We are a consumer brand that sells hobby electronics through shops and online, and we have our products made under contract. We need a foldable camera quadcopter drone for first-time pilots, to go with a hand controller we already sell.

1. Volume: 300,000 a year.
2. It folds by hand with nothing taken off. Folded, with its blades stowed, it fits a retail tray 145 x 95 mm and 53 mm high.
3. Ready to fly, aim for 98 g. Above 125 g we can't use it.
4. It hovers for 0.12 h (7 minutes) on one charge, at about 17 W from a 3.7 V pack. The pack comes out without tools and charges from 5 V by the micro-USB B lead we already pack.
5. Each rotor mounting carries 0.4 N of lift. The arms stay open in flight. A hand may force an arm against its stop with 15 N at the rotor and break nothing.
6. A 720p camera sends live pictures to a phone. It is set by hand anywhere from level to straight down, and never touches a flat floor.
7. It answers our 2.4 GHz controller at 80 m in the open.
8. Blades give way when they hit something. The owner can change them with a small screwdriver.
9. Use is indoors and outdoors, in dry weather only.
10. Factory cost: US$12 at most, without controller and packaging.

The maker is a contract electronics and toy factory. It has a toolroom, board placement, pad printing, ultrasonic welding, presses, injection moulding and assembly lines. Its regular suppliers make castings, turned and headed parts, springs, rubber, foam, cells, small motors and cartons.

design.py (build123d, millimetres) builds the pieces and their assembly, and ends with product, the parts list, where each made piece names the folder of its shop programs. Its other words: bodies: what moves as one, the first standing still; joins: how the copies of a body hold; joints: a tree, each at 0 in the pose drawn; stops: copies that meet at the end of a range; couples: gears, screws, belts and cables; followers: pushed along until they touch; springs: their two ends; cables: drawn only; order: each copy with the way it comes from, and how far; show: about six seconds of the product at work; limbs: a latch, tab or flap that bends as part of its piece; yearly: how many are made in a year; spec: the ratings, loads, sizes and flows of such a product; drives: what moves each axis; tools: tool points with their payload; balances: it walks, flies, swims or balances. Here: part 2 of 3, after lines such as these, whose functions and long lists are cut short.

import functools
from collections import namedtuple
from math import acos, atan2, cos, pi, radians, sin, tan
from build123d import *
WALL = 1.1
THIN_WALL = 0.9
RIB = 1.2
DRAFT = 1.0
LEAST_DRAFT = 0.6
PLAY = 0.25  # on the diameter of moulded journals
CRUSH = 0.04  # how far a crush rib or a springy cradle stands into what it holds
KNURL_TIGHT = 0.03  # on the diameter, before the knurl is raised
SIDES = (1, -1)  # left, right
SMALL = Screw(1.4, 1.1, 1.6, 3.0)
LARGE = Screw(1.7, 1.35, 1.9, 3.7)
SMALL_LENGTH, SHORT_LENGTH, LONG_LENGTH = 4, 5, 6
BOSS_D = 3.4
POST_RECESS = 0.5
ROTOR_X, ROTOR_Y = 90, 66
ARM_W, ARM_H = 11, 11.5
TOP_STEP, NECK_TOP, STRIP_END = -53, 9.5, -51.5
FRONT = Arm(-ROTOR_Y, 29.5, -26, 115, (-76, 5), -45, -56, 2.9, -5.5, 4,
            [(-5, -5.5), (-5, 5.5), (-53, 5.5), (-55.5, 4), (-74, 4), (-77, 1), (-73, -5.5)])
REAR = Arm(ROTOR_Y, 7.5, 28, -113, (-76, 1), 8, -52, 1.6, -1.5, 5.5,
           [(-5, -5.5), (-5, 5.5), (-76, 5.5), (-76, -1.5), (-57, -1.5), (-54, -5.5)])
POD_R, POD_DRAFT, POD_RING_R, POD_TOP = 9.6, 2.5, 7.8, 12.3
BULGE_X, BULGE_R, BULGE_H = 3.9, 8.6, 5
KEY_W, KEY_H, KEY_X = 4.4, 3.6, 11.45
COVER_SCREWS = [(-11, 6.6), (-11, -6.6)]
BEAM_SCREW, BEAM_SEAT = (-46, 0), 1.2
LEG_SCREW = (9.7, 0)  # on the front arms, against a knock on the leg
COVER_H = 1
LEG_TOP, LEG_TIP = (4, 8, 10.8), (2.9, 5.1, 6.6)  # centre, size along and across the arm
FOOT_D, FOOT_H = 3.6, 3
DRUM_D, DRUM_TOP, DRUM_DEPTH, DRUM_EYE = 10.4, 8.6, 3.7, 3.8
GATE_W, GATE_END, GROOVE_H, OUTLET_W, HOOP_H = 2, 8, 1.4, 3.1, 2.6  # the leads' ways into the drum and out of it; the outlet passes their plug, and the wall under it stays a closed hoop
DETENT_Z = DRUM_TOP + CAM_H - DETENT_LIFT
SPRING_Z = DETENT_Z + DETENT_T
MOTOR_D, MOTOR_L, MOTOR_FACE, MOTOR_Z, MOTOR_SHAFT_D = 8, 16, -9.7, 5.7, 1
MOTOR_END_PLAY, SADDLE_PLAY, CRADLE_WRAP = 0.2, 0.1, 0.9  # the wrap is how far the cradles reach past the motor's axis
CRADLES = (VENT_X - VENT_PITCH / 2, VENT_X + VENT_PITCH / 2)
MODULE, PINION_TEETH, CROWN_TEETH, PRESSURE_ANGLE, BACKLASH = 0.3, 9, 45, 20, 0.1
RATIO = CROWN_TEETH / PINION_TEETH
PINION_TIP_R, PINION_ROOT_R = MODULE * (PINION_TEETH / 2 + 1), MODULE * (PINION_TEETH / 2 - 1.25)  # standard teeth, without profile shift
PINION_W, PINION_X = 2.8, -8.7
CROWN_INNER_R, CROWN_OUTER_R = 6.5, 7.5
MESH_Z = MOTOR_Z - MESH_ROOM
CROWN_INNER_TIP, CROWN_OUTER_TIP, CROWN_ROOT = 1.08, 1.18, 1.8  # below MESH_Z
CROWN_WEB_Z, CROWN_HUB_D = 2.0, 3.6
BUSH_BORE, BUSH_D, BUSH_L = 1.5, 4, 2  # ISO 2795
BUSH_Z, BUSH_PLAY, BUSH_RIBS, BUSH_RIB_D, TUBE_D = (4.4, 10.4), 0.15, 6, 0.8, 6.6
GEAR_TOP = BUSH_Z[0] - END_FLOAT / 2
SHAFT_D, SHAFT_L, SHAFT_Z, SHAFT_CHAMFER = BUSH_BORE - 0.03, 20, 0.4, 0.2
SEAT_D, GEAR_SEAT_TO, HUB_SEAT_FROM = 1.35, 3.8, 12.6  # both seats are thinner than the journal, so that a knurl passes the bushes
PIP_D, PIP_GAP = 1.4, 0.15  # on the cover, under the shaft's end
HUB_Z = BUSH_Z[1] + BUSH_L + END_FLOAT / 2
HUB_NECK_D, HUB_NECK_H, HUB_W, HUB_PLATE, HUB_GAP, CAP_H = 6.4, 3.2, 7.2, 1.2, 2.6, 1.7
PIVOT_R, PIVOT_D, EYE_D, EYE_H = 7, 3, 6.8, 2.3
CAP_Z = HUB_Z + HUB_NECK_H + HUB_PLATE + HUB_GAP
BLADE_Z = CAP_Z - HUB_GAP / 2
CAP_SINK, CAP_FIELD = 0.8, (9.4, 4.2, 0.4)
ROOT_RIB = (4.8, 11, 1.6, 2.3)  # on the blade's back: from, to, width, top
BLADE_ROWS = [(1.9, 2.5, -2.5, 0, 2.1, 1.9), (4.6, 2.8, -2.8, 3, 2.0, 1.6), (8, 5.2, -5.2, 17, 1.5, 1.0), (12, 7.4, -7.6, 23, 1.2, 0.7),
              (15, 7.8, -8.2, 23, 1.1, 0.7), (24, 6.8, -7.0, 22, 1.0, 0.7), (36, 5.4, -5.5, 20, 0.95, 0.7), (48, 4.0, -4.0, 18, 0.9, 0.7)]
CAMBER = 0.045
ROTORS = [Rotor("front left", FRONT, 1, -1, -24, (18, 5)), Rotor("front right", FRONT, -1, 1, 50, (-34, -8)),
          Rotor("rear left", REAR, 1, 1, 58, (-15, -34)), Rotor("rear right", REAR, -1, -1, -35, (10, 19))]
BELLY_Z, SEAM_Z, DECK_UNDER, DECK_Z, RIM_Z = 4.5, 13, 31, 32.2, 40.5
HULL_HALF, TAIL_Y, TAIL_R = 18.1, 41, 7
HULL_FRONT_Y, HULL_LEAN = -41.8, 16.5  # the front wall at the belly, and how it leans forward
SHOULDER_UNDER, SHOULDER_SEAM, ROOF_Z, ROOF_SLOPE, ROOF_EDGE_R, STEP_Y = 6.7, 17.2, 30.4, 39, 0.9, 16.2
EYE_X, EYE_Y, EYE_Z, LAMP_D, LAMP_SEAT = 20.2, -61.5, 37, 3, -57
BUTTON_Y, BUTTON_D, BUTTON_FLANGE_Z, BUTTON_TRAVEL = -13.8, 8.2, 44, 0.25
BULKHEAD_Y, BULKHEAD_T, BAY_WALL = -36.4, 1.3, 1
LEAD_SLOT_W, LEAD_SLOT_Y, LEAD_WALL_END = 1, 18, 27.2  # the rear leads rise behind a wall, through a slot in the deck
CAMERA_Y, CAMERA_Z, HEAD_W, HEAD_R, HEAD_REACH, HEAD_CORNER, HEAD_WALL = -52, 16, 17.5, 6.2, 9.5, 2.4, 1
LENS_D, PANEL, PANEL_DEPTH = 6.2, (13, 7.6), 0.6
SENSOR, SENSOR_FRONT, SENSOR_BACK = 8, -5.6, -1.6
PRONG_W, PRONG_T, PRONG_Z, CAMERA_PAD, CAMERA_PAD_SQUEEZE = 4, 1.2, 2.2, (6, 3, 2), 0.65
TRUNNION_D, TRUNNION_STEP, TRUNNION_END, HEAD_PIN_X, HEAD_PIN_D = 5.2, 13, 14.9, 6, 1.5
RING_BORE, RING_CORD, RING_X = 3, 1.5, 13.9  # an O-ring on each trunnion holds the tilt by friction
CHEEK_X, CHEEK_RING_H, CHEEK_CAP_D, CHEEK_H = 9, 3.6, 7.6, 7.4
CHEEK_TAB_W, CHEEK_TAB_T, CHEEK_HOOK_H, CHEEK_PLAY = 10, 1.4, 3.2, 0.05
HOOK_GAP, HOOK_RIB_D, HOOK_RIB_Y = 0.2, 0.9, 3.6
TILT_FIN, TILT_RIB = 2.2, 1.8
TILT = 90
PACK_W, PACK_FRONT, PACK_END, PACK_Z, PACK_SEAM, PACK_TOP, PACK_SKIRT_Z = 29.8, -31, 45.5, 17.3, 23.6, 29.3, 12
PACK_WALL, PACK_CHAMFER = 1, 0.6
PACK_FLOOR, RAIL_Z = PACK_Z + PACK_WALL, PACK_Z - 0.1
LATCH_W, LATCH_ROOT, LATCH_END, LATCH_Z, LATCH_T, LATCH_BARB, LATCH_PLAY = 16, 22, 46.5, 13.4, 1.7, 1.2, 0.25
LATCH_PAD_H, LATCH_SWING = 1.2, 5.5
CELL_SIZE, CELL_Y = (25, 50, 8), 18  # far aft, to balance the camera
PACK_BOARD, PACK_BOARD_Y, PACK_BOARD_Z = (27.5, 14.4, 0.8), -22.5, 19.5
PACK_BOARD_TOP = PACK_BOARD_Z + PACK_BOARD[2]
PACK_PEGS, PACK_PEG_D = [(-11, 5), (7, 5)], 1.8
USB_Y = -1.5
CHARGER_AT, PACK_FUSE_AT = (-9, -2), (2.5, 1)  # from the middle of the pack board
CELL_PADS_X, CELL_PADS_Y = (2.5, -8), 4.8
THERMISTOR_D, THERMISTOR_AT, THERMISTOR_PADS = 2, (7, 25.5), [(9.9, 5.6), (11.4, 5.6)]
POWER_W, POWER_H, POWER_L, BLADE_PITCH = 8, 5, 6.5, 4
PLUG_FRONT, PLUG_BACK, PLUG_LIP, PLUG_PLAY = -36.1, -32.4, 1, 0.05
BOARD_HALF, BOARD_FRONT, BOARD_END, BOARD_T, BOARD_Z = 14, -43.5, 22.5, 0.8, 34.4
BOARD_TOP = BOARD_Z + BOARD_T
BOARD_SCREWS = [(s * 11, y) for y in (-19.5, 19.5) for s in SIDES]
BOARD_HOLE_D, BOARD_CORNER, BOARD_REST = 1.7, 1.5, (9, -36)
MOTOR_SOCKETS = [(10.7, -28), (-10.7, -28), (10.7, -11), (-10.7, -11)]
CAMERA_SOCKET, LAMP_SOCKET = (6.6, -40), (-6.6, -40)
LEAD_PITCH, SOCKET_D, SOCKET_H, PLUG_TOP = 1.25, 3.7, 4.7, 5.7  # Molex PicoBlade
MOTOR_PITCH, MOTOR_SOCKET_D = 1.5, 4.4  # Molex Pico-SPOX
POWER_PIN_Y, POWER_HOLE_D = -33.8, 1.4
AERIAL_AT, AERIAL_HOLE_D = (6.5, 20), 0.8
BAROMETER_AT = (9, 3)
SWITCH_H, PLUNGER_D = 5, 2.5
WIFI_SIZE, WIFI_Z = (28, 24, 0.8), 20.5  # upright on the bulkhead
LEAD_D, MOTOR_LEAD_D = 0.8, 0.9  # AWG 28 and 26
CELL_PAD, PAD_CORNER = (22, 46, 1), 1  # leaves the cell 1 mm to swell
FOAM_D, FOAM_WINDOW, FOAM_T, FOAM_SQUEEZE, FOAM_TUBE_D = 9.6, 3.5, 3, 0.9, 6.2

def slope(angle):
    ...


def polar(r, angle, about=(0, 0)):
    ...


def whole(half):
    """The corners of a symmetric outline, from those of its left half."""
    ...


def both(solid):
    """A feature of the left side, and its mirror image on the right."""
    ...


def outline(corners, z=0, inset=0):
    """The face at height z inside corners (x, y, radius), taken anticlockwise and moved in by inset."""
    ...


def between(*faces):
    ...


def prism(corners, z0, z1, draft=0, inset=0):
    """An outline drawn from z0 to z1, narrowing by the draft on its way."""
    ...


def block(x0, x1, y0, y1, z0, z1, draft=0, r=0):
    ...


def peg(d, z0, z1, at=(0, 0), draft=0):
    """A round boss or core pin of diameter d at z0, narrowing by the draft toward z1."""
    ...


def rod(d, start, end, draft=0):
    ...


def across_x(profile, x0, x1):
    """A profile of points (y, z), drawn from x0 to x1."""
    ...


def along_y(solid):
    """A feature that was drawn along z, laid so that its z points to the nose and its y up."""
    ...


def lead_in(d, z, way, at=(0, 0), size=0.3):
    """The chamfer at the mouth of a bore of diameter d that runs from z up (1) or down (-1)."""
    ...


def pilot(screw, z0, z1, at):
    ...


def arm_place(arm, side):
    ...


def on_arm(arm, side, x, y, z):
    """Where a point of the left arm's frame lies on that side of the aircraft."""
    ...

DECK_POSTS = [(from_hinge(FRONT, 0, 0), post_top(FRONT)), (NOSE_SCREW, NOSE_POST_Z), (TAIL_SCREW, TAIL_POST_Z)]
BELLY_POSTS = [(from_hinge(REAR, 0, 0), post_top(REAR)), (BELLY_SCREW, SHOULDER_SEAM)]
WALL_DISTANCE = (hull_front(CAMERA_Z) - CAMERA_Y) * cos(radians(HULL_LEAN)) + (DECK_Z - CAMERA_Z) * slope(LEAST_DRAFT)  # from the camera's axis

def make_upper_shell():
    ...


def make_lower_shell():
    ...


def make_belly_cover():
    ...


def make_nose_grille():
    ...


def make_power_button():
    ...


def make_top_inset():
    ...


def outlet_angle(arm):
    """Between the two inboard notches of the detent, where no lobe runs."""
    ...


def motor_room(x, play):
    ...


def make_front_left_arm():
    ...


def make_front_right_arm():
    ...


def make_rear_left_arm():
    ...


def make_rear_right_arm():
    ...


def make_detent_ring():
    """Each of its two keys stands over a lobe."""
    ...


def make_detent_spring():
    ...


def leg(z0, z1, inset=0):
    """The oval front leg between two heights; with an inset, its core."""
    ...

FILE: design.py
def arm_cover(with_leg):
    strip = ARM_W / 2 - WALL - 0.1
    with BuildPart() as cover:
        # a plate under the pod, with ears for two screws and the key that clocks it
        with BuildSketch():
            Circle(POD_R - 0.2)
            with Locations((BULGE_X, 0)):
                Circle(BULGE_R - 0.2)
            with Locations((COVER_SCREWS[0][0], 0)):
                SlotCenterToCenter(2 * COVER_SCREWS[0][1], BOSS_D + 0.2, rotation=90)
            with Locations((-8, 0)):
                Rectangle(4, 2 * COVER_SCREWS[0][1])
        extrude(amount=-COVER_H)
        add(block(KEY_X, KEY_X + WALL, 0.15 - KEY_W / 2, KEY_W / 2 - 0.15, 0, KEY_H - 0.15, LEAST_DRAFT))
        add(block(KEY_X, KEY_X + WALL, 0.15 - KEY_W / 2, KEY_W / 2 - 0.15, 0, -COVER_H))
        # a pip that keeps the gears in mesh under a blow on the hub, and a strip that closes the beam, with saddles that back the motor up
        add(peg(PIP_D, 0, SHAFT_Z - PIP_GAP))
        add(block(STRIP_END, -7, -strip, strip, 0, COVER_H))
        for x in CRADLES:
            add(block(x - RIB / 2, x + RIB / 2, -3.4, 3.4, COVER_H, 3).cut(motor_room(x, SADDLE_PLAY)))
        add(peg(SMALL.well + 2 * COVER_H, COVER_H, BEAM_SEAT + COVER_H, BEAM_SCREW))
        add(peg(SMALL.well, 0, BEAM_SEAT, BEAM_SCREW), mode=Mode.SUBTRACT)
        add([peg(SMALL.clear, -COVER_H, 3, at) for at in (*COVER_SCREWS, BEAM_SCREW)], mode=Mode.SUBTRACT)
        if with_leg:
            add(leg(-COVER_H, -FRONT.z))
            fillet(cover.edges().group_by(Axis.Z)[0], 0.8)
            # a spigot that enters the pod and stiffens the plate round the leg
            add(peg(2 * (POD_R - WALL - 0.1), 0, COVER_H).cut(peg(CROWN_HUB_D + 1, 0, COVER_H), peg(BOSS_D + 0.3, 0, COVER_H, LEG_SCREW)))
            add(leg(COVER_H + 0.5, 1.2 - FRONT.z, THIN_WALL), mode=Mode.SUBTRACT)
            add(peg(SMALL.clear, -COVER_H, 0.1, LEG_SCREW), mode=Mode.SUBTRACT)
        else:
            add(peg(FOOT_D, -COVER_H, -COVER_H - FOOT_H, (LEG_TIP[0], 0), 20))
    return cover.part


@functools.cache
def make_front_arm_cover():
    return arm_cover(with_leg=True)


@functools.cache
def make_rear_arm_cover():
    return arm_cover(with_leg=False)


def pinion_half_angle(r):
    """Half the angle that a pinion tooth takes at radius r, and the pressure angle there."""
    pitch_r, alpha = MODULE * PINION_TEETH / 2, radians(PRESSURE_ANGLE)
    there = acos(min(pitch_r * cos(alpha) / r, 1))
    return pi / (2 * PINION_TEETH) + (tan(alpha) - alpha) - (tan(there) - there), there


@functools.cache
def make_pinion():
    base_r = MODULE * PINION_TEETH / 2 * cos(radians(PRESSURE_ANGLE))
    flank = [PINION_ROOT_R, base_r, (base_r + PINION_TIP_R) / 2, PINION_TIP_R]
    with BuildPart() as pinion:
        with BuildSketch():
            with BuildLine():
                for k in range(PINION_TEETH):
                    at = lambda r, way, tooth=k: polar(r, 360 * tooth / PINION_TEETH + way * pinion_half_angle(r)[0] * 180 / pi)
                    for way in SIDES:
                        Line(at(flank[0], way), at(flank[1], way))
                        ThreePointArc(*(at(r, way) for r in flank[1:]))
                    Line(at(PINION_TIP_R, -1), at(PINION_TIP_R, 1))
                    Line(at(PINION_ROOT_R, 1), at(PINION_ROOT_R, -1, k + 1))
            make_face()
            Circle(MOTOR_SHAFT_D / 2, mode=Mode.SUBTRACT)
        extrude(amount=PINION_W)
    return pinion.part


def crown_tooth_section(r, tip):
    """At each radius the crown's tooth is the rack that rolls on the pinion there."""
    rolling = r / RATIO
    half_angle, pressure = pinion_half_angle(rolling)
    half = lambda depth: rolling * (pi / PINION_TEETH - half_angle) - BACKLASH / 2 + (depth - rolling) * tan(pressure)
    return Face(Wire.make_polygon([(r, way * half(depth), MESH_Z - depth) for way, depth in ((-1, CROWN_ROOT), (1, CROWN_ROOT), (1, tip), (-1, tip))]))


@functools.cache
def make_crown_gear():
    with BuildPart() as gear:
        add(peg(2 * CROWN_OUTER_R + 0.1, CROWN_WEB_Z, MESH_Z - CROWN_ROOT))
        add(peg(2 * CROWN_INNER_R - 0.2, CROWN_WEB_Z + THIN_WALL, MOTOR_Z), mode=Mode.SUBTRACT)
        add([peg(CROWN_HUB_D, CROWN_WEB_Z, SHAFT_Z, draft=DRAFT), peg(CROWN_HUB_D, CROWN_WEB_Z, GEAR_TOP, draft=DRAFT)])
        with PolarLocations(0, CROWN_TEETH):
            add(between(crown_tooth_section(CROWN_INNER_R, CROWN_INNER_TIP), crown_tooth_section(CROWN_OUTER_R, CROWN_OUTER_TIP)))
        with Locations((0, 0, CROWN_WEB_Z)), PolarLocations(4.2, 6):
            Cylinder(1.3, 4, mode=Mode.SUBTRACT)
        add([peg(SEAT_D - KNURL_TIGHT, SHAFT_Z, MOTOR_Z), lead_in(SEAT_D - KNURL_TIGHT, GEAR_TOP, -1, size=0.2)], mode=Mode.SUBTRACT)
    return gear.part


def shaft_profile(stock=0):
    """Half the section of the rotor shaft as (radius, height), with grinding stock on the journal."""
    r, seat, c = SHAFT_D / 2 + stock, SEAT_D / 2, SHAFT_CHAMFER
    return [(0, 0), (seat - c, 0), (seat, c), (seat, GEAR_SEAT_TO), (r, GEAR_SEAT_TO + c), (r, HUB_SEAT_FROM - 0.3), (seat, HUB_SEAT_FROM), (seat, SHAFT_L - c), (seat - c, SHAFT_L), (0, SHAFT_L)]


def make_rotor_shaft():
    with BuildPart() as shaft:
        with BuildSketch(Plane.XZ):
            Polygon(*shaft_profile(), align=None)
        revolve(axis=Axis.Z)
    return shaft.part


def make_bush():
    with BuildPart() as bush:
        Cylinder(BUSH_D / 2, BUSH_L, align=(Align.CENTER, Align.CENTER, Align.MIN))
        chamfer(bush.edges().filter_by(GeomType.CIRCLE), 0.15)
        add(peg(BUSH_BORE, 0, BUSH_L), mode=Mode.SUBTRACT)
    return bush.part


def make_motor():
    with BuildPart() as can:
        Cylinder(MOTOR_D / 2, MOTOR_L, align=(Align.CENTER, Align.CENTER, Align.MAX))
        chamfer(can.edges().filter_by(GeomType.CIRCLE), 0.3)
        add(peg(3, 0, 0.5))
        add(peg(MOTOR_SHAFT_D + 0.04, 1, 1.5 - MOTOR_L), mode=Mode.SUBTRACT)
    return can.part


def make_motor_shaft():
    with BuildPart() as shaft:
        add(peg(MOTOR_SHAFT_D, 1.55 - MOTOR_L, PINION_X + PINION_W - MOTOR_FACE + 0.2))
    return shaft.part


PIVOTS = [(s * PIVOT_R, 0) for s in SIDES]


@functools.cache
def make_rotor_hub():
    plate, top = HUB_NECK_H + HUB_PLATE, CAP_Z - HUB_Z
    with BuildPart() as hub:
        with BuildSketch(Plane.XY.offset(HUB_NECK_H)):
            SlotCenterToCenter(2 * PIVOT_R, HUB_W)
        extrude(amount=HUB_PLATE)
        add(peg(HUB_NECK_D, HUB_NECK_H, 0, draft=2))
        chamfer(hub.edges().group_by(Axis.Z)[0], 1.2)
        add(peg(4.4, plate, top, draft=DRAFT))
        add([peg(PIVOT_D, plate, top, at) for at in PIVOTS])
        add([peg(PIVOT_D + 0.6, HUB_NECK_H, HUB_NECK_H - 0.8, at, 10) for at in PIVOTS])
        add([peg(SEAT_D - KNURL_TIGHT, 0, top), lead_in(SEAT_D - KNURL_TIGHT, 0, 1, size=0.5)], mode=Mode.SUBTRACT)
        add([pilot(SMALL, top, top - SMALL_LENGTH + 0.2, at) for at in PIVOTS], mode=Mode.SUBTRACT)
    return hub.part


@functools.cache
def make_hub_cap():
    with BuildPart() as cap:
        with BuildSketch():
            SlotCenterToCenter(2 * PIVOT_R, HUB_W)
        extrude(amount=CAP_H)
        fillet(cap.edges().group_by(Axis.Z)[-1], 0.6)
        with BuildSketch(Plane.XY.offset(CAP_H)):
            SlotOverall(*CAP_FIELD[:2])
        extrude(amount=-CAP_FIELD[2], mode=Mode.SUBTRACT)
        with Locations((0, 0, CAP_H)):
            with Locations(*PIVOTS):
                CounterBoreHole(SMALL.clear / 2, SMALL.well / 2, CAP_SINK)
            CounterBoreHole((SEAT_D + 0.15) / 2, 1.3, CAP_SINK)
    return cap.part


def blade_line(row, share, lift=0):
    """A point of a blade's section: share runs from the trailing to the leading edge, and lift from its underside (-1) to its back (1)."""
    x, lead, trail, pitch, thick, edge = row
    along, bow = trail + (lead - trail) * share, 4 * share * (1 - share)
    camber = CAMBER * (lead - trail) * bow * min(pitch / 16, 1)
    return Vector(x, along * cos(radians(pitch)), along * sin(radians(pitch)) + camber + lift * (edge + (thick - edge) * bow) / 2)


def blade_stations(count=19):
    """Rows at even steps, on curves that pass through the given ones and never overshoot them."""
    rows = BLADE_ROWS
    rates = [[(v - u) / (b[0] - a[0]) for u, v in zip(a, b)] for a, b in zip(rows, rows[1:])]
    slopes = [rates[0], *([2 * p * q / (p + q) if p * q > 0 else 0 for p, q in zip(a, b)] for a, b in zip(rates, rates[1:])), rates[-1]]
    stations = []
    for i in range(count):
        x = rows[0][0] + (rows[-1][0] - rows[0][0]) * i / (count - 1)
        k = max(j for j in range(len(rows) - 1) if rows[j][0] <= x)
        h = rows[k + 1][0] - rows[k][0]
        t = (x - rows[k][0]) / h
        stations.append([(1 + 2 * t) * (1 - t) ** 2 * a + t * (1 - t) ** 2 * h * p + t * t * (3 - 2 * t) * b + t * t * (t - 1) * h * q
                         for a, b, p, q in zip(rows[k], rows[k + 1], slopes[k], slopes[k + 1])])
    return stations


def blade_section(row):
    back, under = ([blade_line(row, share, lift) for share in (0, 0.5, 1)] for lift in SIDES)
    return Face(Wire([Edge.make_three_point_arc(*back), Edge.make_line(back[2], under[2]), Edge.make_three_point_arc(*under[::-1]), Edge.make_line(under[0], back[0])]))


@functools.cache
def make_anticlockwise_blade():
    with BuildPart() as blade:
        loft([blade_section(row) for row in blade_stations()])
        start, end, w, top = ROOT_RIB
        add(block(start, end, -w / 2, w / 2, 0.5, top, 5, 0.7))
        Cylinder(EYE_D / 2, EYE_H)
        Cylinder((PIVOT_D + PLAY) / 2, EYE_H, mode=Mode.SUBTRACT)
    return blade.part


def make_clockwise_blade():
    return mirror(make_anticlockwise_blade(), Plane.XZ)


def head_prism(reach, inset=0):
    """The camera head's outline, drawn from the plane of its axis toward the nose (reach > 0) or the tail."""
    return along_y(prism([(x * HEAD_W / 2, z * HEAD_R, HEAD_CORNER) for x, z in ((-1, -1), (1, -1), (1, 1), (-1, 1))], 0, reach, 1.5, inset))


def head_back(inset=0):
    """Behind its axis the head is round, so that it clears the wall at every tilt."""
    return (head_prism(-HEAD_R - 1, inset) & rod(2 * (HEAD_R - inset) - 0.1, (-HEAD_W, 0, 0), (HEAD_W, 0, 0))).solid()


def trunnions(way):
    """The half of both trunnions that lies toward the nose (-1) or the tail (1)."""
    tip = rod(RING_BORE + 0.1, (TRUNNION_STEP, 0, 0), (TRUNNION_END, 0, 0))
    pin = rod(TRUNNION_D, (HEAD_W / 2 - 0.6, 0, 0), (TRUNNION_STEP, 0, 0)).fuse(tip.chamfer(0.3, None, tip.edges().sort_by(Axis.X)[-1:]))
    return both((pin & block(0, 20, min(0, 5 * way), max(0, 5 * way), -5, 5)).solid())


@functools.cache
def make_camera_front():
    with BuildPart() as case:
        add(head_prism(HEAD_REACH))
        fillet(case.edges().group_by(Axis.Y)[0], 0.6)
        add(head_prism(HEAD_REACH - PANEL_DEPTH - HEAD_WALL, HEAD_WALL), mode=Mode.SUBTRACT)
        add(along_y(block(-PANEL[0] / 2, PANEL[0] / 2, -PANEL[1] / 2, PANEL[1] / 2, HEAD_REACH - PANEL_DEPTH, HEAD_REACH + 0.1, -20, 1)), mode=Mode.SUBTRACT)
        add(rod(LENS_D + 0.15, (0, 0, 0), (0, -HEAD_REACH, 0)), mode=Mode.SUBTRACT)
        # trunnions, the fin that ends the tilt, and blocks that hold the sensor and take the pins
        add(trunnions(-1))
        add(block(HEAD_W / 2 - 0.6, CHEEK_X + 2, -TILT_FIN, 0, 1, 4.2))
        add(both(along_y(block(SENSOR / 2 + 0.03, HEAD_W / 2 - 0.6, -1.7, 1.7, HEAD_REACH - 1.2, 0, LEAST_DRAFT))))
        add(both(rod(HEAD_PIN_D + 0.1, (HEAD_PIN_X, 0, 0), (HEAD_PIN_X, -3, 0))), mode=Mode.SUBTRACT)
    return case.part


@functools.cache
def make_camera_back():
    with BuildPart() as case:
        add(head_back())
        add(head_back(HEAD_WALL), mode=Mode.SUBTRACT)
        # trunnions, pins, a prong that presses on the camera module's pad, and a slot for its cable
        add(trunnions(1))
        inside = head_back(0.4)
        add(both((along_y(block(SENSOR / 2 + 0.4, HEAD_W / 2 - 0.6, -1.7, 1.7, -HEAD_R, 0, LEAST_DRAFT)) & inside).solid()))
        tip = SENSOR_BACK + CAMERA_PAD[2] - CAMERA_PAD_SQUEEZE
        prong = along_y(block(-PRONG_W / 2, PRONG_W / 2, PRONG_Z - PRONG_T / 2, PRONG_Z + PRONG_T / 2, -HEAD_R, -tip, LEAST_DRAFT))
        add((prong & rod(2 * HEAD_R - HEAD_WALL, (-HEAD_W, 0, 0), (HEAD_W, 0, 0))).solid())
        add(both(rod(HEAD_PIN_D, (HEAD_PIN_X, 0, 0), (HEAD_PIN_X, -2.4, 0))))
        add(along_y(block(-3.3, 3.3, -3.2, 0.4, 0, -HEAD_R - 1, -DRAFT, 0.5)), mode=Mode.SUBTRACT)
    return case.part


@functools.cache
def make_camera_cheek():
    """Along z from its open side; x points square to the hull's front wall."""
    hook = WALL_DISTANCE + WALL + HOOK_GAP
    with BuildPart() as cheek:
        add(peg(2 * HEAD_R, 0, CHEEK_RING_H, draft=3))
        chamfer(cheek.edges().group_by(Axis.Z)[-1], 0.5)
        add(peg(CHEEK_CAP_D, CHEEK_RING_H, CHEEK_H, draft=DRAFT))
        fillet(cheek.edges().group_by(Axis.Z)[-1], 0.7)
        # a tab whose heel and hook grip the wall by two crush ribs, the eye, and two ribs that end the tilt
        add(block(3, hook + 1.2, -CHEEK_TAB_W / 2, CHEEK_TAB_W / 2, 0, CHEEK_TAB_T))
        add([block(x0, x1, -CHEEK_TAB_W / 2, CHEEK_TAB_W / 2, CHEEK_TAB_T, CHEEK_HOOK_H - 0.2) for x0, x1 in ((3, WALL_DISTANCE), (hook, hook + 1.2))])
        add([peg(HOOK_RIB_D, CHEEK_TAB_T, CHEEK_HOOK_H - 0.2, (hook - HOOK_GAP - CRUSH + HOOK_RIB_D / 2, side * HOOK_RIB_Y)) for side in SIDES])
        add(peg(2 * (HEAD_R - WALL), 0, CHEEK_RING_H - WALL, draft=3), mode=Mode.SUBTRACT)
        for angle, (y0, y1) in ((90 - HULL_LEAN, (-TILT_RIB, 0)), (90 - HULL_LEAN + TILT, (TILT_FIN, TILT_FIN + TILT_RIB))):
            add(block(2.9 if y0 < 0 else 1.9, HEAD_R, y0, y1, 0, CHEEK_RING_H - 0.8).rotate(Axis.Z, angle) & peg(2 * HEAD_R - WALL, 0, CHEEK_RING_H))
        add([peg(TRUNNION_D + PLAY, CHEEK_RING_H - WALL, TRUNNION_END - CHEEK_X + 0.35), lead_in(TRUNNION_D + PLAY, CHEEK_RING_H - WALL, 1)], mode=Mode.SUBTRACT)
    return cheek.part


def make_friction_ring():
    with BuildPart() as ring:
        Torus((RING_BORE + RING_CORD) / 2, RING_CORD / 2)
    return ring.part


def make_camera_module():
    front = PANEL_DEPTH - HEAD_REACH
    with BuildPart() as module:
        add(block(-SENSOR / 2, SENSOR / 2, SENSOR_FRONT, SENSOR_BACK, -SENSOR / 2, SENSOR / 2))
        add(rod(LENS_D + 1.2, (0, SENSOR_FRONT, 0), (0, front + HEAD_WALL, 0)))
        add(rod(LENS_D, (0, SENSOR_FRONT, 0), (0, front - 0.2, 0)))
        add(rod(LENS_D - 1.6, (0, front - 0.2, 0), (0, front + 0.4, 0), 55), mode=Mode.SUBTRACT)
        with Locations((0, front + 1.9, 0)):
            Sphere(1.9)
    return module.part


def make_camera_pad():
    """Self-adhesive foam on the back of the camera module, which keeps the module on its seat."""
    with BuildPart() as pad:
        with BuildSketch():
            RectangleRounded(*CAMERA_PAD[:2], PAD_CORNER)
        extrude(amount=CAMERA_PAD[2])
    return pad.part


def make_wifi_board():
    """The board, its shielded chip, the socket for the camera's flat cable, and the chip aerial."""
    w, l, t = WIFI_SIZE
    with BuildPart() as board:
        add(block(-w / 2, w / 2, -l / 2, l / 2, 0, t, r=1))
        add([block(-7, 7, -3, 9, t, t + 2), block(-4.5, 4.5, -l / 2 + 1.5, -l / 2 + 5.5, t, t + 1.4), block(-13, -8, -l / 2 + 1, -l / 2 + 2.5, t, t + 1)])
    return board.part


def pack_outline():
    return whole([(PACK_W / 2, PACK_FRONT, 1.5), (PACK_W / 2, PACK_END, 4)])


def tray_windows():
    """Notches for the blade socket and for the micro-USB B socket."""
    usb = PACK_BOARD_Y + USB_Y
    return [block(-POWER_W / 2 - 0.2, POWER_W / 2 + 0.2, PACK_FRONT - 1, PACK_FRONT + 2, PACK_BOARD_TOP - 0.1, PACK_SEAM + 1, -DRAFT),
            block(PACK_W / 2 - 2, PACK_W / 2 + 1, usb - 4.4, usb + 4.4, PACK_BOARD_TOP - 0.5, PACK_SEAM + 1, -DRAFT)]


def lid_window():
    return block(-POWER_W / 2 - 0.25, POWER_W / 2 + 0.25, PACK_FRONT - 1, PACK_FRONT + 2, PACK_SEAM - 1, PACK_BOARD_TOP + POWER_H + 0.1, DRAFT)


def latch_gap(half=LATCH_W / 2):
    """The room between the latch and the floor, which a slide forms from the tail."""
    end = PACK_END + 40
    rise = (end - LATCH_ROOT) * slope(LEAST_DRAFT)
    ceiling = PACK_Z - (PACK_END - PACK_WALL / 2 - LATCH_ROOT) * slope(LEAST_DRAFT)
    return across_x([(LATCH_ROOT, LATCH_Z + LATCH_T), (end, LATCH_Z + LATCH_T - rise), (end, ceiling + rise), (LATCH_ROOT, ceiling)], -half, half)


@functools.cache
def make_battery_tray():
    floor, half = PACK_FLOOR, LATCH_W / 2
    tail = TAIL_Y - (DECK_Z - SHOULDER_SEAM) * slope(LEAST_DRAFT)
    catch, c = tail - THIN_WALL - LATCH_PLAY, PACK_CHAMFER
    with BuildPart() as case:
        add(prism(pack_outline(), PACK_SEAM, PACK_SKIRT_Z, LEAST_DRAFT))
        add(block(-20, 20, PACK_FRONT - 2, tail, PACK_Z, PACK_SKIRT_Z - 1, -LEAST_DRAFT), mode=Mode.SUBTRACT)
        add(across_x([(PACK_FRONT - 1, PACK_Z + c + 1), (PACK_FRONT - 1, PACK_Z - 1), (PACK_FRONT + c + 1, PACK_Z - 1)], -20, 20), mode=Mode.SUBTRACT)
        add(prism(pack_outline(), PACK_SEAM, floor, LEAST_DRAFT, PACK_WALL), mode=Mode.SUBTRACT)
        add(prism(pack_outline(), PACK_Z, PACK_SKIRT_Z - 1, -LEAST_DRAFT, 1.2) & block(-20, 20, 30, 50, 0, 30), mode=Mode.SUBTRACT)
        # the latch: a leaf under the closed floor, on a root with two gussets, with a barb and a ribbed thumb pad in a notch of the skirt
        add(block(-half - 1.2, half + 1.2, TAIL_Y, PACK_END + 1, PACK_Z, PACK_SKIRT_Z - 1, -DRAFT), mode=Mode.SUBTRACT)
        add(block(-half, half, LATCH_ROOT - LATCH_T, LATCH_END, PACK_Z, LATCH_Z, LEAST_DRAFT))
        add(latch_gap(half + 1), mode=Mode.SUBTRACT)
        root = LATCH_ROOT - LATCH_T + 0.2
        add(both(between(*(outline([(half - 3 + grow, y), (half - 2 - grow, y), (half - 2 - grow, root), (half - 3 + grow, root)], z) for grow, y, z in ((-0.05, root - 6, PACK_Z), (0, root - 0.4, LATCH_Z))))))
        add(across_x([(catch - 2.8, LATCH_Z), (catch - 0.5, LATCH_Z - LATCH_BARB), (catch, LATCH_Z - LATCH_BARB), (catch, LATCH_Z)], 1 - half, half - 1))
        for y in (tail + 1.2, LATCH_END - 3, LATCH_END - 1.1):
            add(block(0.3 - half, half - 0.3, y - 0.2, y + 0.8, LATCH_Z, LATCH_Z - LATCH_PAD_H * (y - TAIL_Y) / (LATCH_END - TAIL_Y), 5))
        # ribs ahead of the cell, seats and pegs for the board, and windows for its two sockets
        front = CELL_Y - CELL_SIZE[1] / 2 - 0.6
        add(both(block(5, 10, front - RIB, front, floor, floor + CELL_PAD[2] + 2, LEAST_DRAFT)))
        add(both(block(3, 13, PACK_BOARD_Y - 0.5, PACK_BOARD_Y + 0.5, floor, PACK_BOARD_Z)))
        for x, y in PACK_PEGS:
            add([peg(BOSS_D, floor, PACK_BOARD_Z, (x, PACK_BOARD_Y + y)), peg(PACK_PEG_D - 0.15, PACK_BOARD_Z, PACK_BOARD_TOP + 0.6, (x, PACK_BOARD_Y + y))])
        add(tray_windows(), mode=Mode.SUBTRACT)
    return case.part


@functools.cache
def make_battery_lid():
    ceiling = PACK_TOP - THIN_WALL
    with BuildPart() as lid:
        add(prism(pack_outline(), PACK_SEAM, PACK_TOP, LEAST_DRAFT))
        chamfer(lid.edges().group_by(Axis.Z)[-1], 0.4)
        add(prism(pack_outline(), PACK_SEAM, ceiling, LEAST_DRAFT, PACK_WALL), mode=Mode.SUBTRACT)
        # tongues that locate the lid in the tray, ahead of the cell
        inner = PACK_W / 2 - PACK_WALL - 0.03
        for y in (PACK_BOARD_Y + 5.5, CELL_Y - CELL_SIZE[1] / 2 - 3):
            add(both(block(inner - 1.1, inner + 0.05, y - 2, y + 2, ceiling + 0.3, PACK_SEAM - 1.2, LEAST_DRAFT)))
        add(lid_window(), mode=Mode.SUBTRACT)
    return lid.part


def make_cell():
    with BuildPart() as cell:
        Box(*CELL_SIZE, align=(Align.CENTER, Align.CENTER, Align.MIN))
        fillet(cell.edges().filter_by(Axis.Y), 1.5)
    return cell.part


def make_thermistor():
    with BuildPart() as bead:
        Cylinder(THERMISTOR_D / 2, 2 * THERMISTOR_D, rotation=(0, 90, 0))
        fillet(bead.edges().filter_by(GeomType.CIRCLE), 0.7)
    return bead.part


def make_cell_pad():
    with BuildPart() as pad:
        with BuildSketch():
            RectangleRounded(*CELL_PAD[:2], PAD_CORNER)
        extrude(amount=CELL_PAD[2])
    return pad.part


def make_barometer_foam():
    """A washer of open-cell foam. The sensor stands free in its window and breathes through its side; no adhesive comes near the port."""
    with BuildPart() as washer:
        with BuildSketch():
            Circle(FOAM_D / 2)
            Circle(FOAM_WINDOW / 2, mode=Mode.SUBTRACT)
        extrude(amount=FOAM_T)
    return washer.part


def make_pack_board():
    with BuildPart() as board:
        with BuildSketch():
            RectangleRounded(*PACK_BOARD[:2], BOARD_CORNER)
            with Locations(*PACK_PEGS):
                Circle(PACK_PEG_D / 2, mode=Mode.SUBTRACT)
        extrude(amount=PACK_BOARD[2])
    return board.part


def make_usb_socket():
    """Micro-USB B, with its mouth at the origin and open toward x."""
    with BuildPart() as socket:
        add(block(-5, 0, -3.75, 3.75, 0, 2.6))
        add(block(-4, 0.1, -3.45, 3.45, 0.35, 2.25), mode=Mode.SUBTRACT)
        add(block(-4.1, -0.8, -1.9, 1.9, 1.4, 2))
    return socket.part


def make_charger():
    with BuildPart() as charger:
        add([block(-1.95, 1.95, -2.45, 2.45, 0, 1.6), block(-3, 3, -2.2, 2.2, 0, 0.2)])
    return charger.part


def make_pack_fuse():
    with BuildPart() as fuse:
        Box(1.6, 3.2, 0.8, align=(Align.CENTER, Align.CENTER, Align.MIN))
    return fuse.part


POWER_PINS = [(s * BLADE_PITCH / 2, POWER_PIN_Y) for s in SIDES]
POWER_Z = PACK_BOARD_TOP + POWER_H / 2
THERMISTOR_PLACE = (THERMISTOR_AT[0], CELL_Y - CELL_SIZE[1] / 2 - THERMISTOR_D / 2, THERMISTOR_AT[1])  # on the cell's sealed end


def make_flight_board():
    with BuildPart() as board:
        with BuildSketch():
            with Locations((0, (BOARD_FRONT + BOARD_END) / 2)):
                RectangleRounded(2 * BOARD_HALF, BOARD_END - BOARD_FRONT, BOARD_CORNER)
            for places, d in ((BOARD_SCREWS, BOARD_HOLE_D), (POWER_PINS, POWER_HOLE_D), ([AERIAL_AT], AERIAL_HOLE_D)):
                with Locations(*places):
                    Circle(d / 2, mode=Mode.SUBTRACT)
        extrude(amount=BOARD_T)
    return board.part


def power_blades(grow=0):
    return [block(x - 0.3 - grow, x + 0.3 + grow, PLUG_BACK - 0.5, PACK_FRONT + 4.5 + 10 * grow, POWER_Z - 1.5 - 5 * grow, POWER_Z + 1.5 + 5 * grow) for x, _ in POWER_PINS]


def make_battery_plug():
    with BuildPart() as plug:
        add(block(-POWER_W / 2, POWER_W / 2, PLUG_FRONT, PLUG_BACK, POWER_Z - POWER_H / 2, BOARD_Z))
        add([peg(POWER_HOLE_D - 0.15, BOARD_Z, BOARD_TOP + 1, at) for at in POWER_PINS])
        add(power_blades())
    return plug.part


def make_battery_socket():
    with BuildPart() as socket:
        add(block(-POWER_W / 2, POWER_W / 2, PACK_FRONT + 0.1, PACK_FRONT + 0.1 + POWER_L, POWER_Z - POWER_H / 2, POWER_Z + POWER_H / 2))
        add(power_blades(0.02), mode=Mode.SUBTRACT)
    return socket.part

def plug_body(span, z0, z1, grow=0):
    """span: from the first pole to the last."""
    half = span / 2 + 1
    return prism([(-half, -1.2), (half, -1.2), (half, 0.6), (half - 0.6, 1.2), (0.6 - half, 1.2), (-half, 0.6)], z0, z1, inset=-grow)


def lead_socket(span, depth, tabs):
    half = span / 2 + 1.5
    with BuildPart() as socket:
        add(block(-half, half, -depth / 2, depth / 2, 0, SOCKET_H))
        if tabs:
            add(block(-half - 1.6, half + 1.6, -0.4, depth / 2 - 0.1, 0, 0.3))
        add(plug_body(span, 1.7, SOCKET_H, -0.02), mode=Mode.SUBTRACT)
    return socket.part


def lead_plug(span):
    half = span / 2 + 1.5
    with BuildPart() as plug:
        add(plug_body(span, 1.7, PLUG_TOP))
        add(block(-half, half, -1.45, 1.45, SOCKET_H + 0.2, PLUG_TOP))
    return plug.part


def make_motor_socket():
    return lead_socket(MOTOR_PITCH, MOTOR_SOCKET_D, tabs=False)


def make_motor_plug():
    return lead_plug(MOTOR_PITCH)


def make_four_pole_socket():
    return lead_socket(3 * LEAD_PITCH, SOCKET_D, tabs=True)


def make_four_pole_plug():
    return lead_plug(3 * LEAD_PITCH)


def make_switch():
    with BuildPart() as switch:
        add([block(-2.25, 2.25, -2.25, 2.25, 0, 3), block(-3.2, 3.2, -1.9, 1.9, 0, 0.3)])
        add([peg(PLUNGER_D + 0.1, 1.5, 3), peg(PLUNGER_D + 0.8, 1.5, 2.7)], mode=Mode.SUBTRACT)
    return switch.part


def make_switch_plunger():
    with BuildPart() as plunger:
        add([peg(PLUNGER_D, 1.5 + BUTTON_TRAVEL, SWITCH_H), peg(PLUNGER_D + 0.7, 1.5 + BUTTON_TRAVEL, 2.7)])
    return plunger.part


def make_barometer():
    with BuildPart() as sensor:
        Box(2.5, 2, 0.95, align=(Align.CENTER, Align.CENTER, Align.MIN))
    return sensor.part


def make_aerial():
    """A quarter wave of insulated wire, laid back over the deck."""
    with BuildPart() as aerial:
        with BuildLine():
            FilletPolyline((0, 0, -1.4), (0, 0, 2.2), (0, 8.5, 2.2), (-19, 8.5, 2.2), radius=1.5)
        with BuildSketch(Plane.XY.offset(-1.4)):
            Circle((AERIAL_HOLE_D - 0.1) / 2)
        sweep()
    return aerial.part


def make_lamp():
    with BuildPart() as lamp:
        add([peg(3.8, 0, 1), peg(LAMP_D, 1, 3.66)])
        with Locations((0, 0, 3.66)):
            Sphere(LAMP_D / 2)
        add([block(x - 0.25, x + 0.25, -0.25, 0.25, -4, 0) for x in (-1.25, 1.25)])
    return lamp.part


def tapping_screw(d, length):
    with BuildPart() as screw:
        add(peg(1.9 * d, 0, 0.83 * d))
        chamfer(screw.edges().sort_by(Axis.Z)[-1], 0.3 * d)
        add([peg(d, 0, 0.8 * d - length), peg(d, 0.8 * d - length, -length, draft=26)])
        add([block(-a * d, a * d, -b * d, b * d, 0.35 * d, d) for a, b in ((0.5, 0.11), (0.11, 0.5))], mode=Mode.SUBTRACT)
    return screw.part


def from_below(x, y, z):
    return Location((x, y, z), (180, 0, 0))


def well_screws(at, top):
    """The places of the screws in the left and the right post."""
    return [from_below(s * at[0], at[1], top - POST_RECESS - WALL) for s in SIDES]


def hub_place(rotor, z):
    return Location((rotor.side * ROTOR_X, rotor.arm.y, rotor.arm.z + z), (0, 0, rotor.hub))


def blade_place(rotor, k):
    return hub_place(rotor, BLADE_Z) * Rot(0, 0, 180 * k) * Pos(PIVOT_R, 0, 0) * Rot(0, 0, rotor.blades[k])


WIFI_PLACE = Pos(0, BULKHEAD_Y - BULKHEAD_T + (WIFI_Z - SEAM_Z + 2) * slope(LEAST_DRAFT), WIFI_Z) * Rot(90 - LEAST_DRAFT, 0, 0)

if __name__ == "__main__":
    arms = [arm_place(r.arm, r.side) for r in ROTORS]
    hinges = [arm * Pos(r.arm.hinge[0], r.side * r.arm.hinge[1], 0) for r, arm in zip(ROTORS, arms)]
    motor_axis = Pos(MOTOR_FACE, 0, MOTOR_Z) * Rot(0, 90, 0)
    head = Pos(0, CAMERA_Y, CAMERA_Z)
    cheeks = [head * Rot(HULL_LEAN, 0, 0) * Plane((s * CHEEK_X, 0, 0), x_dir=(0, 1, 0), z_dir=(s, 0, 0)).location for s in SIDES]
    motor_sockets = [Location((x, y, BOARD_TOP), (0, 0, 90 if x < 0 else -90)) for x, y in MOTOR_SOCKETS]
    front_sockets = [Location((*at, BOARD_TOP), (0, 0, 180)) for at in (CAMERA_SOCKET, LAMP_SOCKET)]
    switch_place = Location((0, BUTTON_Y, BOARD_TOP), (0, 0, 90))
    small_screws = [*(arm * from_below(*at, z) for arm in arms for at, z in (*((at, -COVER_H) for at in COVER_SCREWS), (BEAM_SCREW, BEAM_SEAT))),
                    *(hub_place(r, CAP_Z + CAP_H - CAP_SINK) * Pos(*at) for r in ROTORS for at in PIVOTS), *(Pos(*at, BOARD_TOP) for at in BOARD_SCREWS),
                    *(arm * from_below(*LEG_SCREW, -COVER_H) for arm in arms[:2])]
    long_screws = [place for post in (*DECK_POSTS[:2], *BELLY_POSTS) for place in well_screws(*post)]
    motor, motor_shaft, shaft, bush, lamp = make_motor(), make_motor_shaft(), make_rotor_shaft(), make_bush(), make_lamp()
    small_screw, short_screw, long_screw = tapping_screw(SMALL.d, SMALL_LENGTH), tapping_screw(LARGE.d, SHORT_LENGTH), tapping_screw(LARGE.d, LONG_LENGTH)
    clockwise_blade = make_clockwise_blade()

    assembly = Compound(children=[
        Location() * make_lower_shell(),  # Lower shell-1
        Location() * make_upper_shell(),  # Upper shell-1
        Location() * make_belly_cover(),  # Belly cover-1
        Location() * make_nose_grille(),  # Nose grille-1
        Location() * make_power_button(),  # Power button-1
        Location() * make_top_inset(),  # Top inset-1
        arms[0] * make_front_left_arm(),  # Front left arm-1
        arms[1] * make_front_right_arm(),  # Front right arm-1
        arms[2] * make_rear_left_arm(),  # Rear left arm-1
        arms[3] * make_rear_right_arm(),  # Rear right arm-1
        *[hinge * Pos(0, 0, DETENT_Z) * make_detent_ring() for hinge in hinges],  # Detent ring
        *[hinge * Pos(0, 0, SPRING_Z) * make_detent_spring() for hinge in hinges],  # Detent spring
        *[arm * make_front_arm_cover() for arm in arms[:2]],  # Front arm cover
        *[arm * make_rear_arm_cover() for arm in arms[2:]],  # Rear arm cover
        *[arm * motor_axis * motor for arm in arms],  # Motor
        *[arm * motor_axis * motor_shaft for arm in arms],  # Motor shaft
        *[arm * motor_axis * Pos(0, 0, PINION_X - MOTOR_FACE) * make_pinion() for arm in arms],  # Pinion
        *[arm * make_crown_gear() for arm in arms],  # Crown gear
        *[hub_place(r, SHAFT_Z) * shaft for r in ROTORS],  # Rotor shaft
        *[arm * Pos(0, 0, z) * bush for arm in arms for z in BUSH_Z],  # Bush
        *[hub_place(r, HUB_Z) * make_rotor_hub() for r in ROTORS],  # Rotor hub
        *[hub_place(r, CAP_Z) * make_hub_cap() for r in ROTORS],  # Hub cap
        *[blade_place(r, k) * clockwise_blade for r in ROTORS if r.spin < 0 for k in (0, 1)],  # Clockwise blade
        *[blade_place(r, k) * make_anticlockwise_blade() for r in ROTORS if r.spin > 0 for k in (0, 1)],  # Anticlockwise blade
        head * make_camera_front(),  # Camera front-1
        head * make_camera_back(),  # Camera back-1
        head * make_camera_module(),  # Camera module-1
        head * Location((0, SENSOR_BACK, PRONG_Z), (-90, 0, 0)) * make_camera_pad(),  # Camera pad-1
        *[head * Location((s * RING_X, 0, 0), (0, 90, 0)) * make_friction_ring() for s in SIDES],  # Friction ring
        *[place * make_camera_cheek() for place in cheeks],  # Camera cheek
        WIFI_PLACE * make_wifi_board(),  # Wi-Fi board-1
        Pos(0, 0, BOARD_Z) * make_flight_board(),  # Flight board-1
        Location() * make_battery_plug(),  # Battery plug-1
        *[place * make_motor_socket() for place in motor_sockets],  # Motor socket
        *[place * make_motor_plug() for place in motor_sockets],  # Motor plug
        *[place * make_four_pole_socket() for place in front_sockets],  # Four-pole socket
        *[place * make_four_pole_plug() for place in front_sockets],  # Four-pole plug
        switch_place * make_switch(),  # Switch-1
        switch_place * make_switch_plunger(),  # Switch plunger-1
        Pos(*AERIAL_AT, BOARD_TOP) * make_aerial(),  # Aerial-1
        Pos(*BAROMETER_AT, BOARD_TOP) * make_barometer(),  # Barometer-1
        Pos(*BAROMETER_AT, BOARD_TOP) * make_barometer_foam(),  # Barometer foam-1
        *[Location((s * EYE_X, LAMP_SEAT + 1, EYE_Z), (90, 0, 90)) * lamp for s in SIDES],  # Nose lamp
        Location() * make_battery_tray(),  # Battery tray-1
        Location() * make_battery_lid(),  # Battery lid-1
        Pos(0, CELL_Y, PACK_FLOOR + CELL_PAD[2]) * make_cell(),  # Cell-1
        Pos(*THERMISTOR_PLACE) * make_thermistor(),  # Thermistor-1
        Pos(0, CELL_Y, PACK_FLOOR) * make_cell_pad(),  # Cell pad-1
        Pos(0, PACK_BOARD_Y, PACK_BOARD_Z) * make_pack_board(),  # Pack board-1
        Location() * make_battery_socket(),  # Battery socket-1
        Pos(PACK_W / 2 - 0.2, PACK_BOARD_Y + USB_Y, PACK_BOARD_TOP) * make_usb_socket(),  # USB socket-1
        Pos(CHARGER_AT[0], PACK_BOARD_Y + CHARGER_AT[1], PACK_BOARD_TOP) * make_charger(),  # Charger-1
        Pos(PACK_FUSE_AT[0], PACK_BOARD_Y + PACK_FUSE_AT[1], PACK_BOARD_TOP) * make_pack_fuse(),  # Pack fuse-1
        *[place * small_screw for place in small_screws],  # Small screw
        *[place * long_screw for place in long_screws],  # Long screw
        *[place * short_screw for place in well_screws(*DECK_POSTS[2])],  # Short screw
    ])

GREY, BLACK = "#bdbbb0 plastic", "#262624 plastic"
MOTOR_UNIT = "coreless motor 816, 3.7 V 6 W 55000 rpm, with AWG 26 leads and a standard brass pinion of 9 teeth, module 0.3"


def moulded(name, material="ABS", finish=GREY):
    return {name: {"folder": name.lower().replace(" ", "_"), "material": material, "finish": finish}}


PIECES = {
    **moulded("Lower shell"), **moulded("Upper shell"), **moulded("Belly cover"), **moulded("Nose grille"), **moulded("Power button"),
    **moulded("Top inset", "PC", "#3c4068 plastic"),
    **moulded("Front left arm"), **moulded("Front right arm"), **moulded("Rear left arm"), **moulded("Rear right arm"),
    **moulded("Front arm cover"), **moulded("Rear arm cover"),
    **moulded("Crown gear", "acetal (POM)", "white plastic"), **moulded("Detent ring", "acetal (POM)"),
    "Detent spring": {"folder": "detent_spring", "material": "spring steel", "finish": "steel"},
    **moulded("Rotor hub", "PA6", BLACK), **moulded("Hub cap", "PA6", BLACK),
    **moulded("Clockwise blade", "PP", BLACK), **moulded("Anticlockwise blade", "PP", BLACK),
    **moulded("Camera front"), **moulded("Camera back"), **moulded("Camera cheek"), **moulded("Battery tray"), **moulded("Battery lid"),
    "Rotor shaft": {"folder": "rotor_shaft", "material": "stainless steel 420", "finish": "stainless steel"},
    "Flight board": {"folder": "flight_board", "material": "FR4", "finish": "green"},
    "Pack board": {"folder": "pack_board", "material": "FR4", "finish": "green"},
    "Barometer foam": {"folder": "barometer_foam", "material": "foam", "finish": "black foam"},
    "Cell pad": {"folder": "cell_pad", "material": "foam", "finish": "black foam"},
    "Camera pad": {"folder": "camera_pad", "material": "foam", "finish": "black foam"},
    "Motor": {"bought": MOTOR_UNIT, "material": "steel", "finish": "nickel", "grams": 3.4},
    "Motor shaft": {"bought": MOTOR_UNIT, "material": "steel", "finish": "stainless steel", "grams": 0.11},
    "Pinion": {"bought": MOTOR_UNIT, "material": "brass", "finish": "brass", "grams": 0.14},
    "Bush": {"bought": "oiled sintered bronze bush ISO 2795, 1.5 x 4 x 2", "material": "sintered bronze", "finish": "bronze", "grams": 0.14},
    "Camera module": {"bought": "camera module 720p, 8 x 8, with lens and flat cable", "material": "plastic", "finish": "black plastic", "grams": 0.5},
    "Friction ring": {"bought": "ORING 3x1.5"},
    "Wi-Fi board": {"bought": "Wi-Fi video module 2.4 GHz, 3.7 V 0.7 W, with chip aerial and leads", "material": "FR4", "finish": "#1c3f8c plastic", "grams": 2.2},
    "Battery plug": {"bought": "two-pole blade plug 15 A, right-angle, for boards", "material": "PA6", "finish": "black plastic", "grams": 0.7},
    "Battery socket": {"bought": "two-pole blade socket 15 A, for boards", "material": "PA6", "finish": "black plastic", "grams": 0.4},
    "USB socket": {"bought": "micro-USB B socket, for boards", "material": "steel", "finish": "nickel", "grams": 0.3},
    "Charger": {"bought": "lithium cell charger TP4056, SOP-8", "material": "plastic", "finish": "black plastic", "grams": 0.08},
    "Pack fuse": {"bought": "chip fuse 1206, 15 A", "material": "plastic", "finish": "white plastic", "grams": 0.01},
    "Motor socket": {"bought": "Pico-SPOX socket 87437, 2 poles, 3 A", "material": "PA6", "finish": "white plastic", "grams": 0.1},
    "Motor plug": {"bought": "Pico-SPOX plug 87439, 2 poles, 3 A", "material": "PA6", "finish": "white plastic", "grams": 0.04},
    "Four-pole socket": {"bought": "PicoBlade socket 53398, 4 poles", "material": "PA6", "finish": "white plastic", "grams": 0.15},
    "Four-pole plug": {"bought": "PicoBlade plug 51021, 4 poles", "material": "PA6", "finish": "white plastic", "grams": 0.07},
    "Switch": {"bought": "tactile switch PTS647, 4.5 x 4.5 x 5, 1.6 N", "material": "plastic", "finish": "black plastic", "grams": 0.1},
    "Switch plunger": {"bought": "tactile switch PTS647, 4.5 x 4.5 x 5, 1.6 N", "material": "plastic", "finish": "black plastic", "grams": 0.02},
    "Aerial": {"bought": "wire aerial 2.4 GHz, 31 mm", "material": "copper", "finish": "grey plastic", "grams": 0.04},
    "Barometer": {"bought": "pressure sensor BMP280, 3.0 V", "material": "plastic", "finish": "nickel", "grams": 0.01},
    "Nose lamp": {"bought": "LED 3", "finish": "clear"},
    "Cell": {"bought": "lithium polymer cell 802550, 3.7 V 750 mAh 25C", "material": "aluminium", "finish": "aluminium", "grams": 18.8},
    "Thermistor": {"bought": "NTC thermistor 10k, epoxy bead with leads", "material": "plastic", "finish": "black plastic", "grams": 0.03},
    "Small screw": {"bought": "TAPPING 1.4x4", "finish": "blackened steel"},
    "Long screw": {"bought": "TAPPING 1.7x6"},
    "Short screw": {"bought": "TAPPING 1.7x5"},
}

UP, DOWN = [0, 0, 1], [0, 0, -1]


def copies(name, *numbers):
    return [f"{name}-{k}" for k in numbers]


def put(names, way=UP, travel=30):
    return {"put": [names] if isinstance(names, str) else names, "from": list(way), "travel": travel}


def arm_heading(rotor):
    return 90 + rotor.side * (rotor.arm.sweep - 90)


def stowed(rotor):
    """Joint values with the hub across the arm and both blades laid back along it, one lapping over the other, clear of the hull."""
    hub, *blades = (rotor.side * angle for angle in ((80, 90, -95) if rotor.arm is FRONT else (55, 115, -75)))
    return {f"{rotor.name} rotor": (rotor.spin * (arm_heading(rotor) + hub - rotor.hub)) % 360,
            **{f"{rotor.name} blade {b + 1}": angle - rotor.blades[b] for b, angle in enumerate(blades)}}


def cable(colour, points, first=None, last=None, d=LEAD_D):
    """A lead through points (body, place), each heading from the one before to the one after."""
    places = [Vector(p) for _, p in points]
    steps = [(b - a).normalized() for a, b in zip(places, places[1:])]
    ways = [first or steps[0], *((a + b).normalized() for a, b in zip(steps, steps[1:])), last or steps[-1]]
    return {"d": d, "finish": f"{colour} plastic", "through": [[body, list(place), list(way)] for (body, _), place, way in zip(points, places, ways)]}


def motor_lead(k, pole):
    """From the motor's end along the arm, through the drum's gates and round its boss, and with a loop of slack to its plug."""
    rotor = ROTORS[k]
    arm, side, pair = rotor.arm, rotor.side, 0.5 * pole
    enter, leave, z = arm.gate, outlet_angle(arm) - 360 * (arm is REAR), arm.neck_z + (HOOP_H + DRUM_DEPTH) / 2
    run = [(MOTOR_FACE - MOTOR_L, 1.8 * pole, MOTOR_Z), (-36, 2.4 * pole, MOTOR_Z), (BEAM_SCREW[0], 2.6 * pole, MOTOR_Z)]
    if arm is FRONT:
        run += [(-58, pair - 0.7, MOTOR_Z), (-65, pair - 2.2, arm.neck_z + 1.2)]
        free = [(21, -20.6, 37 + pair), (16.5, -21.5, 39.8 + pair), (13.4, -25, 43.2 + pair)]
    else:
        run += [(x, (arm.neck_front + arm.neck_back) / 2 + pair, arm.neck_z + 0.7) for x in (-55.5, -60, -64.5)]
        x = PACK_W / 2 + 0.1 + RIB + LEAD_SLOT_W / 2
        free = [(19.4, 22.6 + pair, 15.5 + pair), (17.6, 20.5 + pair, 21), (x, 19.5 + pair, 28), (x, 19.3 + pair, 31), (15.6, 17.5 + pair, 35.5 + pair), (15, 9, 38 + pair), (14, -1, 40 + pair), (12, -7.5, 43.2 + pair)]
    # side by side through the gate, round the boss and up out of the outlet
    way = 1 if leave > enter else -1
    run += [(*polar(pair, enter + 90, polar(r, enter, arm.hinge)), arm.neck_z + rise) for r, rise in ((GATE_END + 0.4, 0.8), (4.4, 2.6))]
    run += [(*polar(2.75 - way * pair, enter + (leave - enter) * share, arm.hinge), z) for share in (0.2, 0.4, 0.6, 0.8)]
    run += [(*polar(pair, leave - 90, polar(r, leave, arm.hinge)), z + rise) for r, rise in ((4, 0.2), (5.8, 0.6))]
    x, y = MOTOR_SOCKETS[k]
    points = [*((f"{rotor.name} arm", on_arm(arm, side, *p)) for p in run), *(("frame", (side * a, b, c)) for a, b, c in free), ("frame", (x, y - side * pole * MOTOR_PITCH / 2, BOARD_TOP + PLUG_TOP))]
    return cable((("red", "blue") if rotor.spin < 0 else ("white", "black"))[pole < 0], points, last=DOWN, d=MOTOR_LEAD_D)


def on_wifi(x, y, z):
    return tuple((WIFI_PLACE * Pos(x, y, WIFI_SIZE[2] + z)).position)


def lamp_lead(side, pole):
    x, z = LAMP_SOCKET[0] + (side + pole / 2) * LEAD_PITCH, EYE_Z + 1.25 * pole
    way = [(side * EYE_X, LAMP_SEAT + 5, z), (side * (EYE_X - 3), -49.2, z + 0.5), (x + side * 3.5, -48.6, 40.5 + 0.4 * pole), (x, -43.4, 43.5), (x, LAMP_SOCKET[1], BOARD_TOP + PLUG_TOP)]
    return cable("red" if pole > 0 else "black", [("frame", p) for p in way], first=[0, 1, 0], last=DOWN)


def wifi_lead(k, colour):
    x = CAMERA_SOCKET[0] + (k - 1.5) * LEAD_PITCH
    way = [(-41.5, 31.5), (-45, 34), (-46, 38), (-45.4, 41.5), (-42.7, 43.8), (CAMERA_SOCKET[1], BOARD_TOP + PLUG_TOP)]
    return cable(colour, [("frame", p) for p in (on_wifi(x, WIFI_SIZE[1] / 2 - 1.5, 0), *((x, y, z) for y, z in way))], first=[0, -1, 0], last=DOWN)


def cell_lead(x, colour):
    front = CELL_Y - CELL_SIZE[1] / 2
    return cable(colour, [("battery", (x, front, 25)), ("battery", (x, CELL_PADS_Y + PACK_BOARD_Y, PACK_BOARD_TOP))], first=[0, -1, 0], last=DOWN, d=1.3)


def thermistor_lead(k):
    (x, y, z), (pad_x, pad_y) = THERMISTOR_PLACE, THERMISTOR_PADS[k]
    way = [(x + THERMISTOR_D, y + 0.6 * k - 0.3, z), (pad_x + 0.6, y - 6, z - 1), (pad_x, PACK_BOARD_Y + pad_y, PACK_BOARD_TOP)]
    return cable("black", [("battery", p) for p in way], first=[1, 0, 0], last=DOWN, d=0.4)


bodies = {"frame": [], "camera": ["Camera front-1", "Camera back-1", "Camera module-1", "Camera pad-1", *copies("Friction ring", 1, 2)], "button": ["Power button-1", "Switch plunger-1"],
          "battery": ["Battery tray-1", "Battery lid-1", "Cell-1", "Thermistor-1", "Cell pad-1", "Pack board-1", "Battery socket-1", "USB socket-1", "Charger-1", "Pack fuse-1"]}
joins = [["Top inset-1", "Upper shell-1", "glue"], ["Camera back-1", "Camera front-1", "glue"], ["Wi-Fi board-1", "Lower shell-1", "glue"],
         ["Power button-1", "Switch plunger-1", "rests"], ["Barometer foam-1", "Flight board-1", "glue"], ["Camera pad-1", "Camera module-1", "glue"],
         ["Battery lid-1", "Battery tray-1", "glue"], ["Cell pad-1", "Battery tray-1", "glue"], ["Cell-1", "Cell pad-1", "glue"], ["Thermistor-1", "Cell-1", "glue"],
         ["Pack board-1", "Battery tray-1", "glue"], *([part, "Pack board-1", "solder"] for part in ("Battery socket-1", "USB socket-1", "Charger-1", "Pack fuse-1")),
         *([lamp, "Nose grille-1", "glue"] for lamp in copies("Nose lamp", 1, 2)),
         *([f"Four-pole plug-{k}", f"Four-pole socket-{k}", "press"] for k in (1, 2))]
soldered = [*copies("Motor socket", 1, 2, 3, 4), *copies("Four-pole socket", 1, 2), "Switch-1", "Aerial-1", "Barometer-1"]
joins += [[part, "Flight board-1", "solder"] for part in (*soldered, "Battery plug-1")]
joints, stops, couples, drives, springs, followers, arm_groups, blade_steps = [], [], [], [], [], [], [], []
blades_used = {-1: 0, 1: 0}
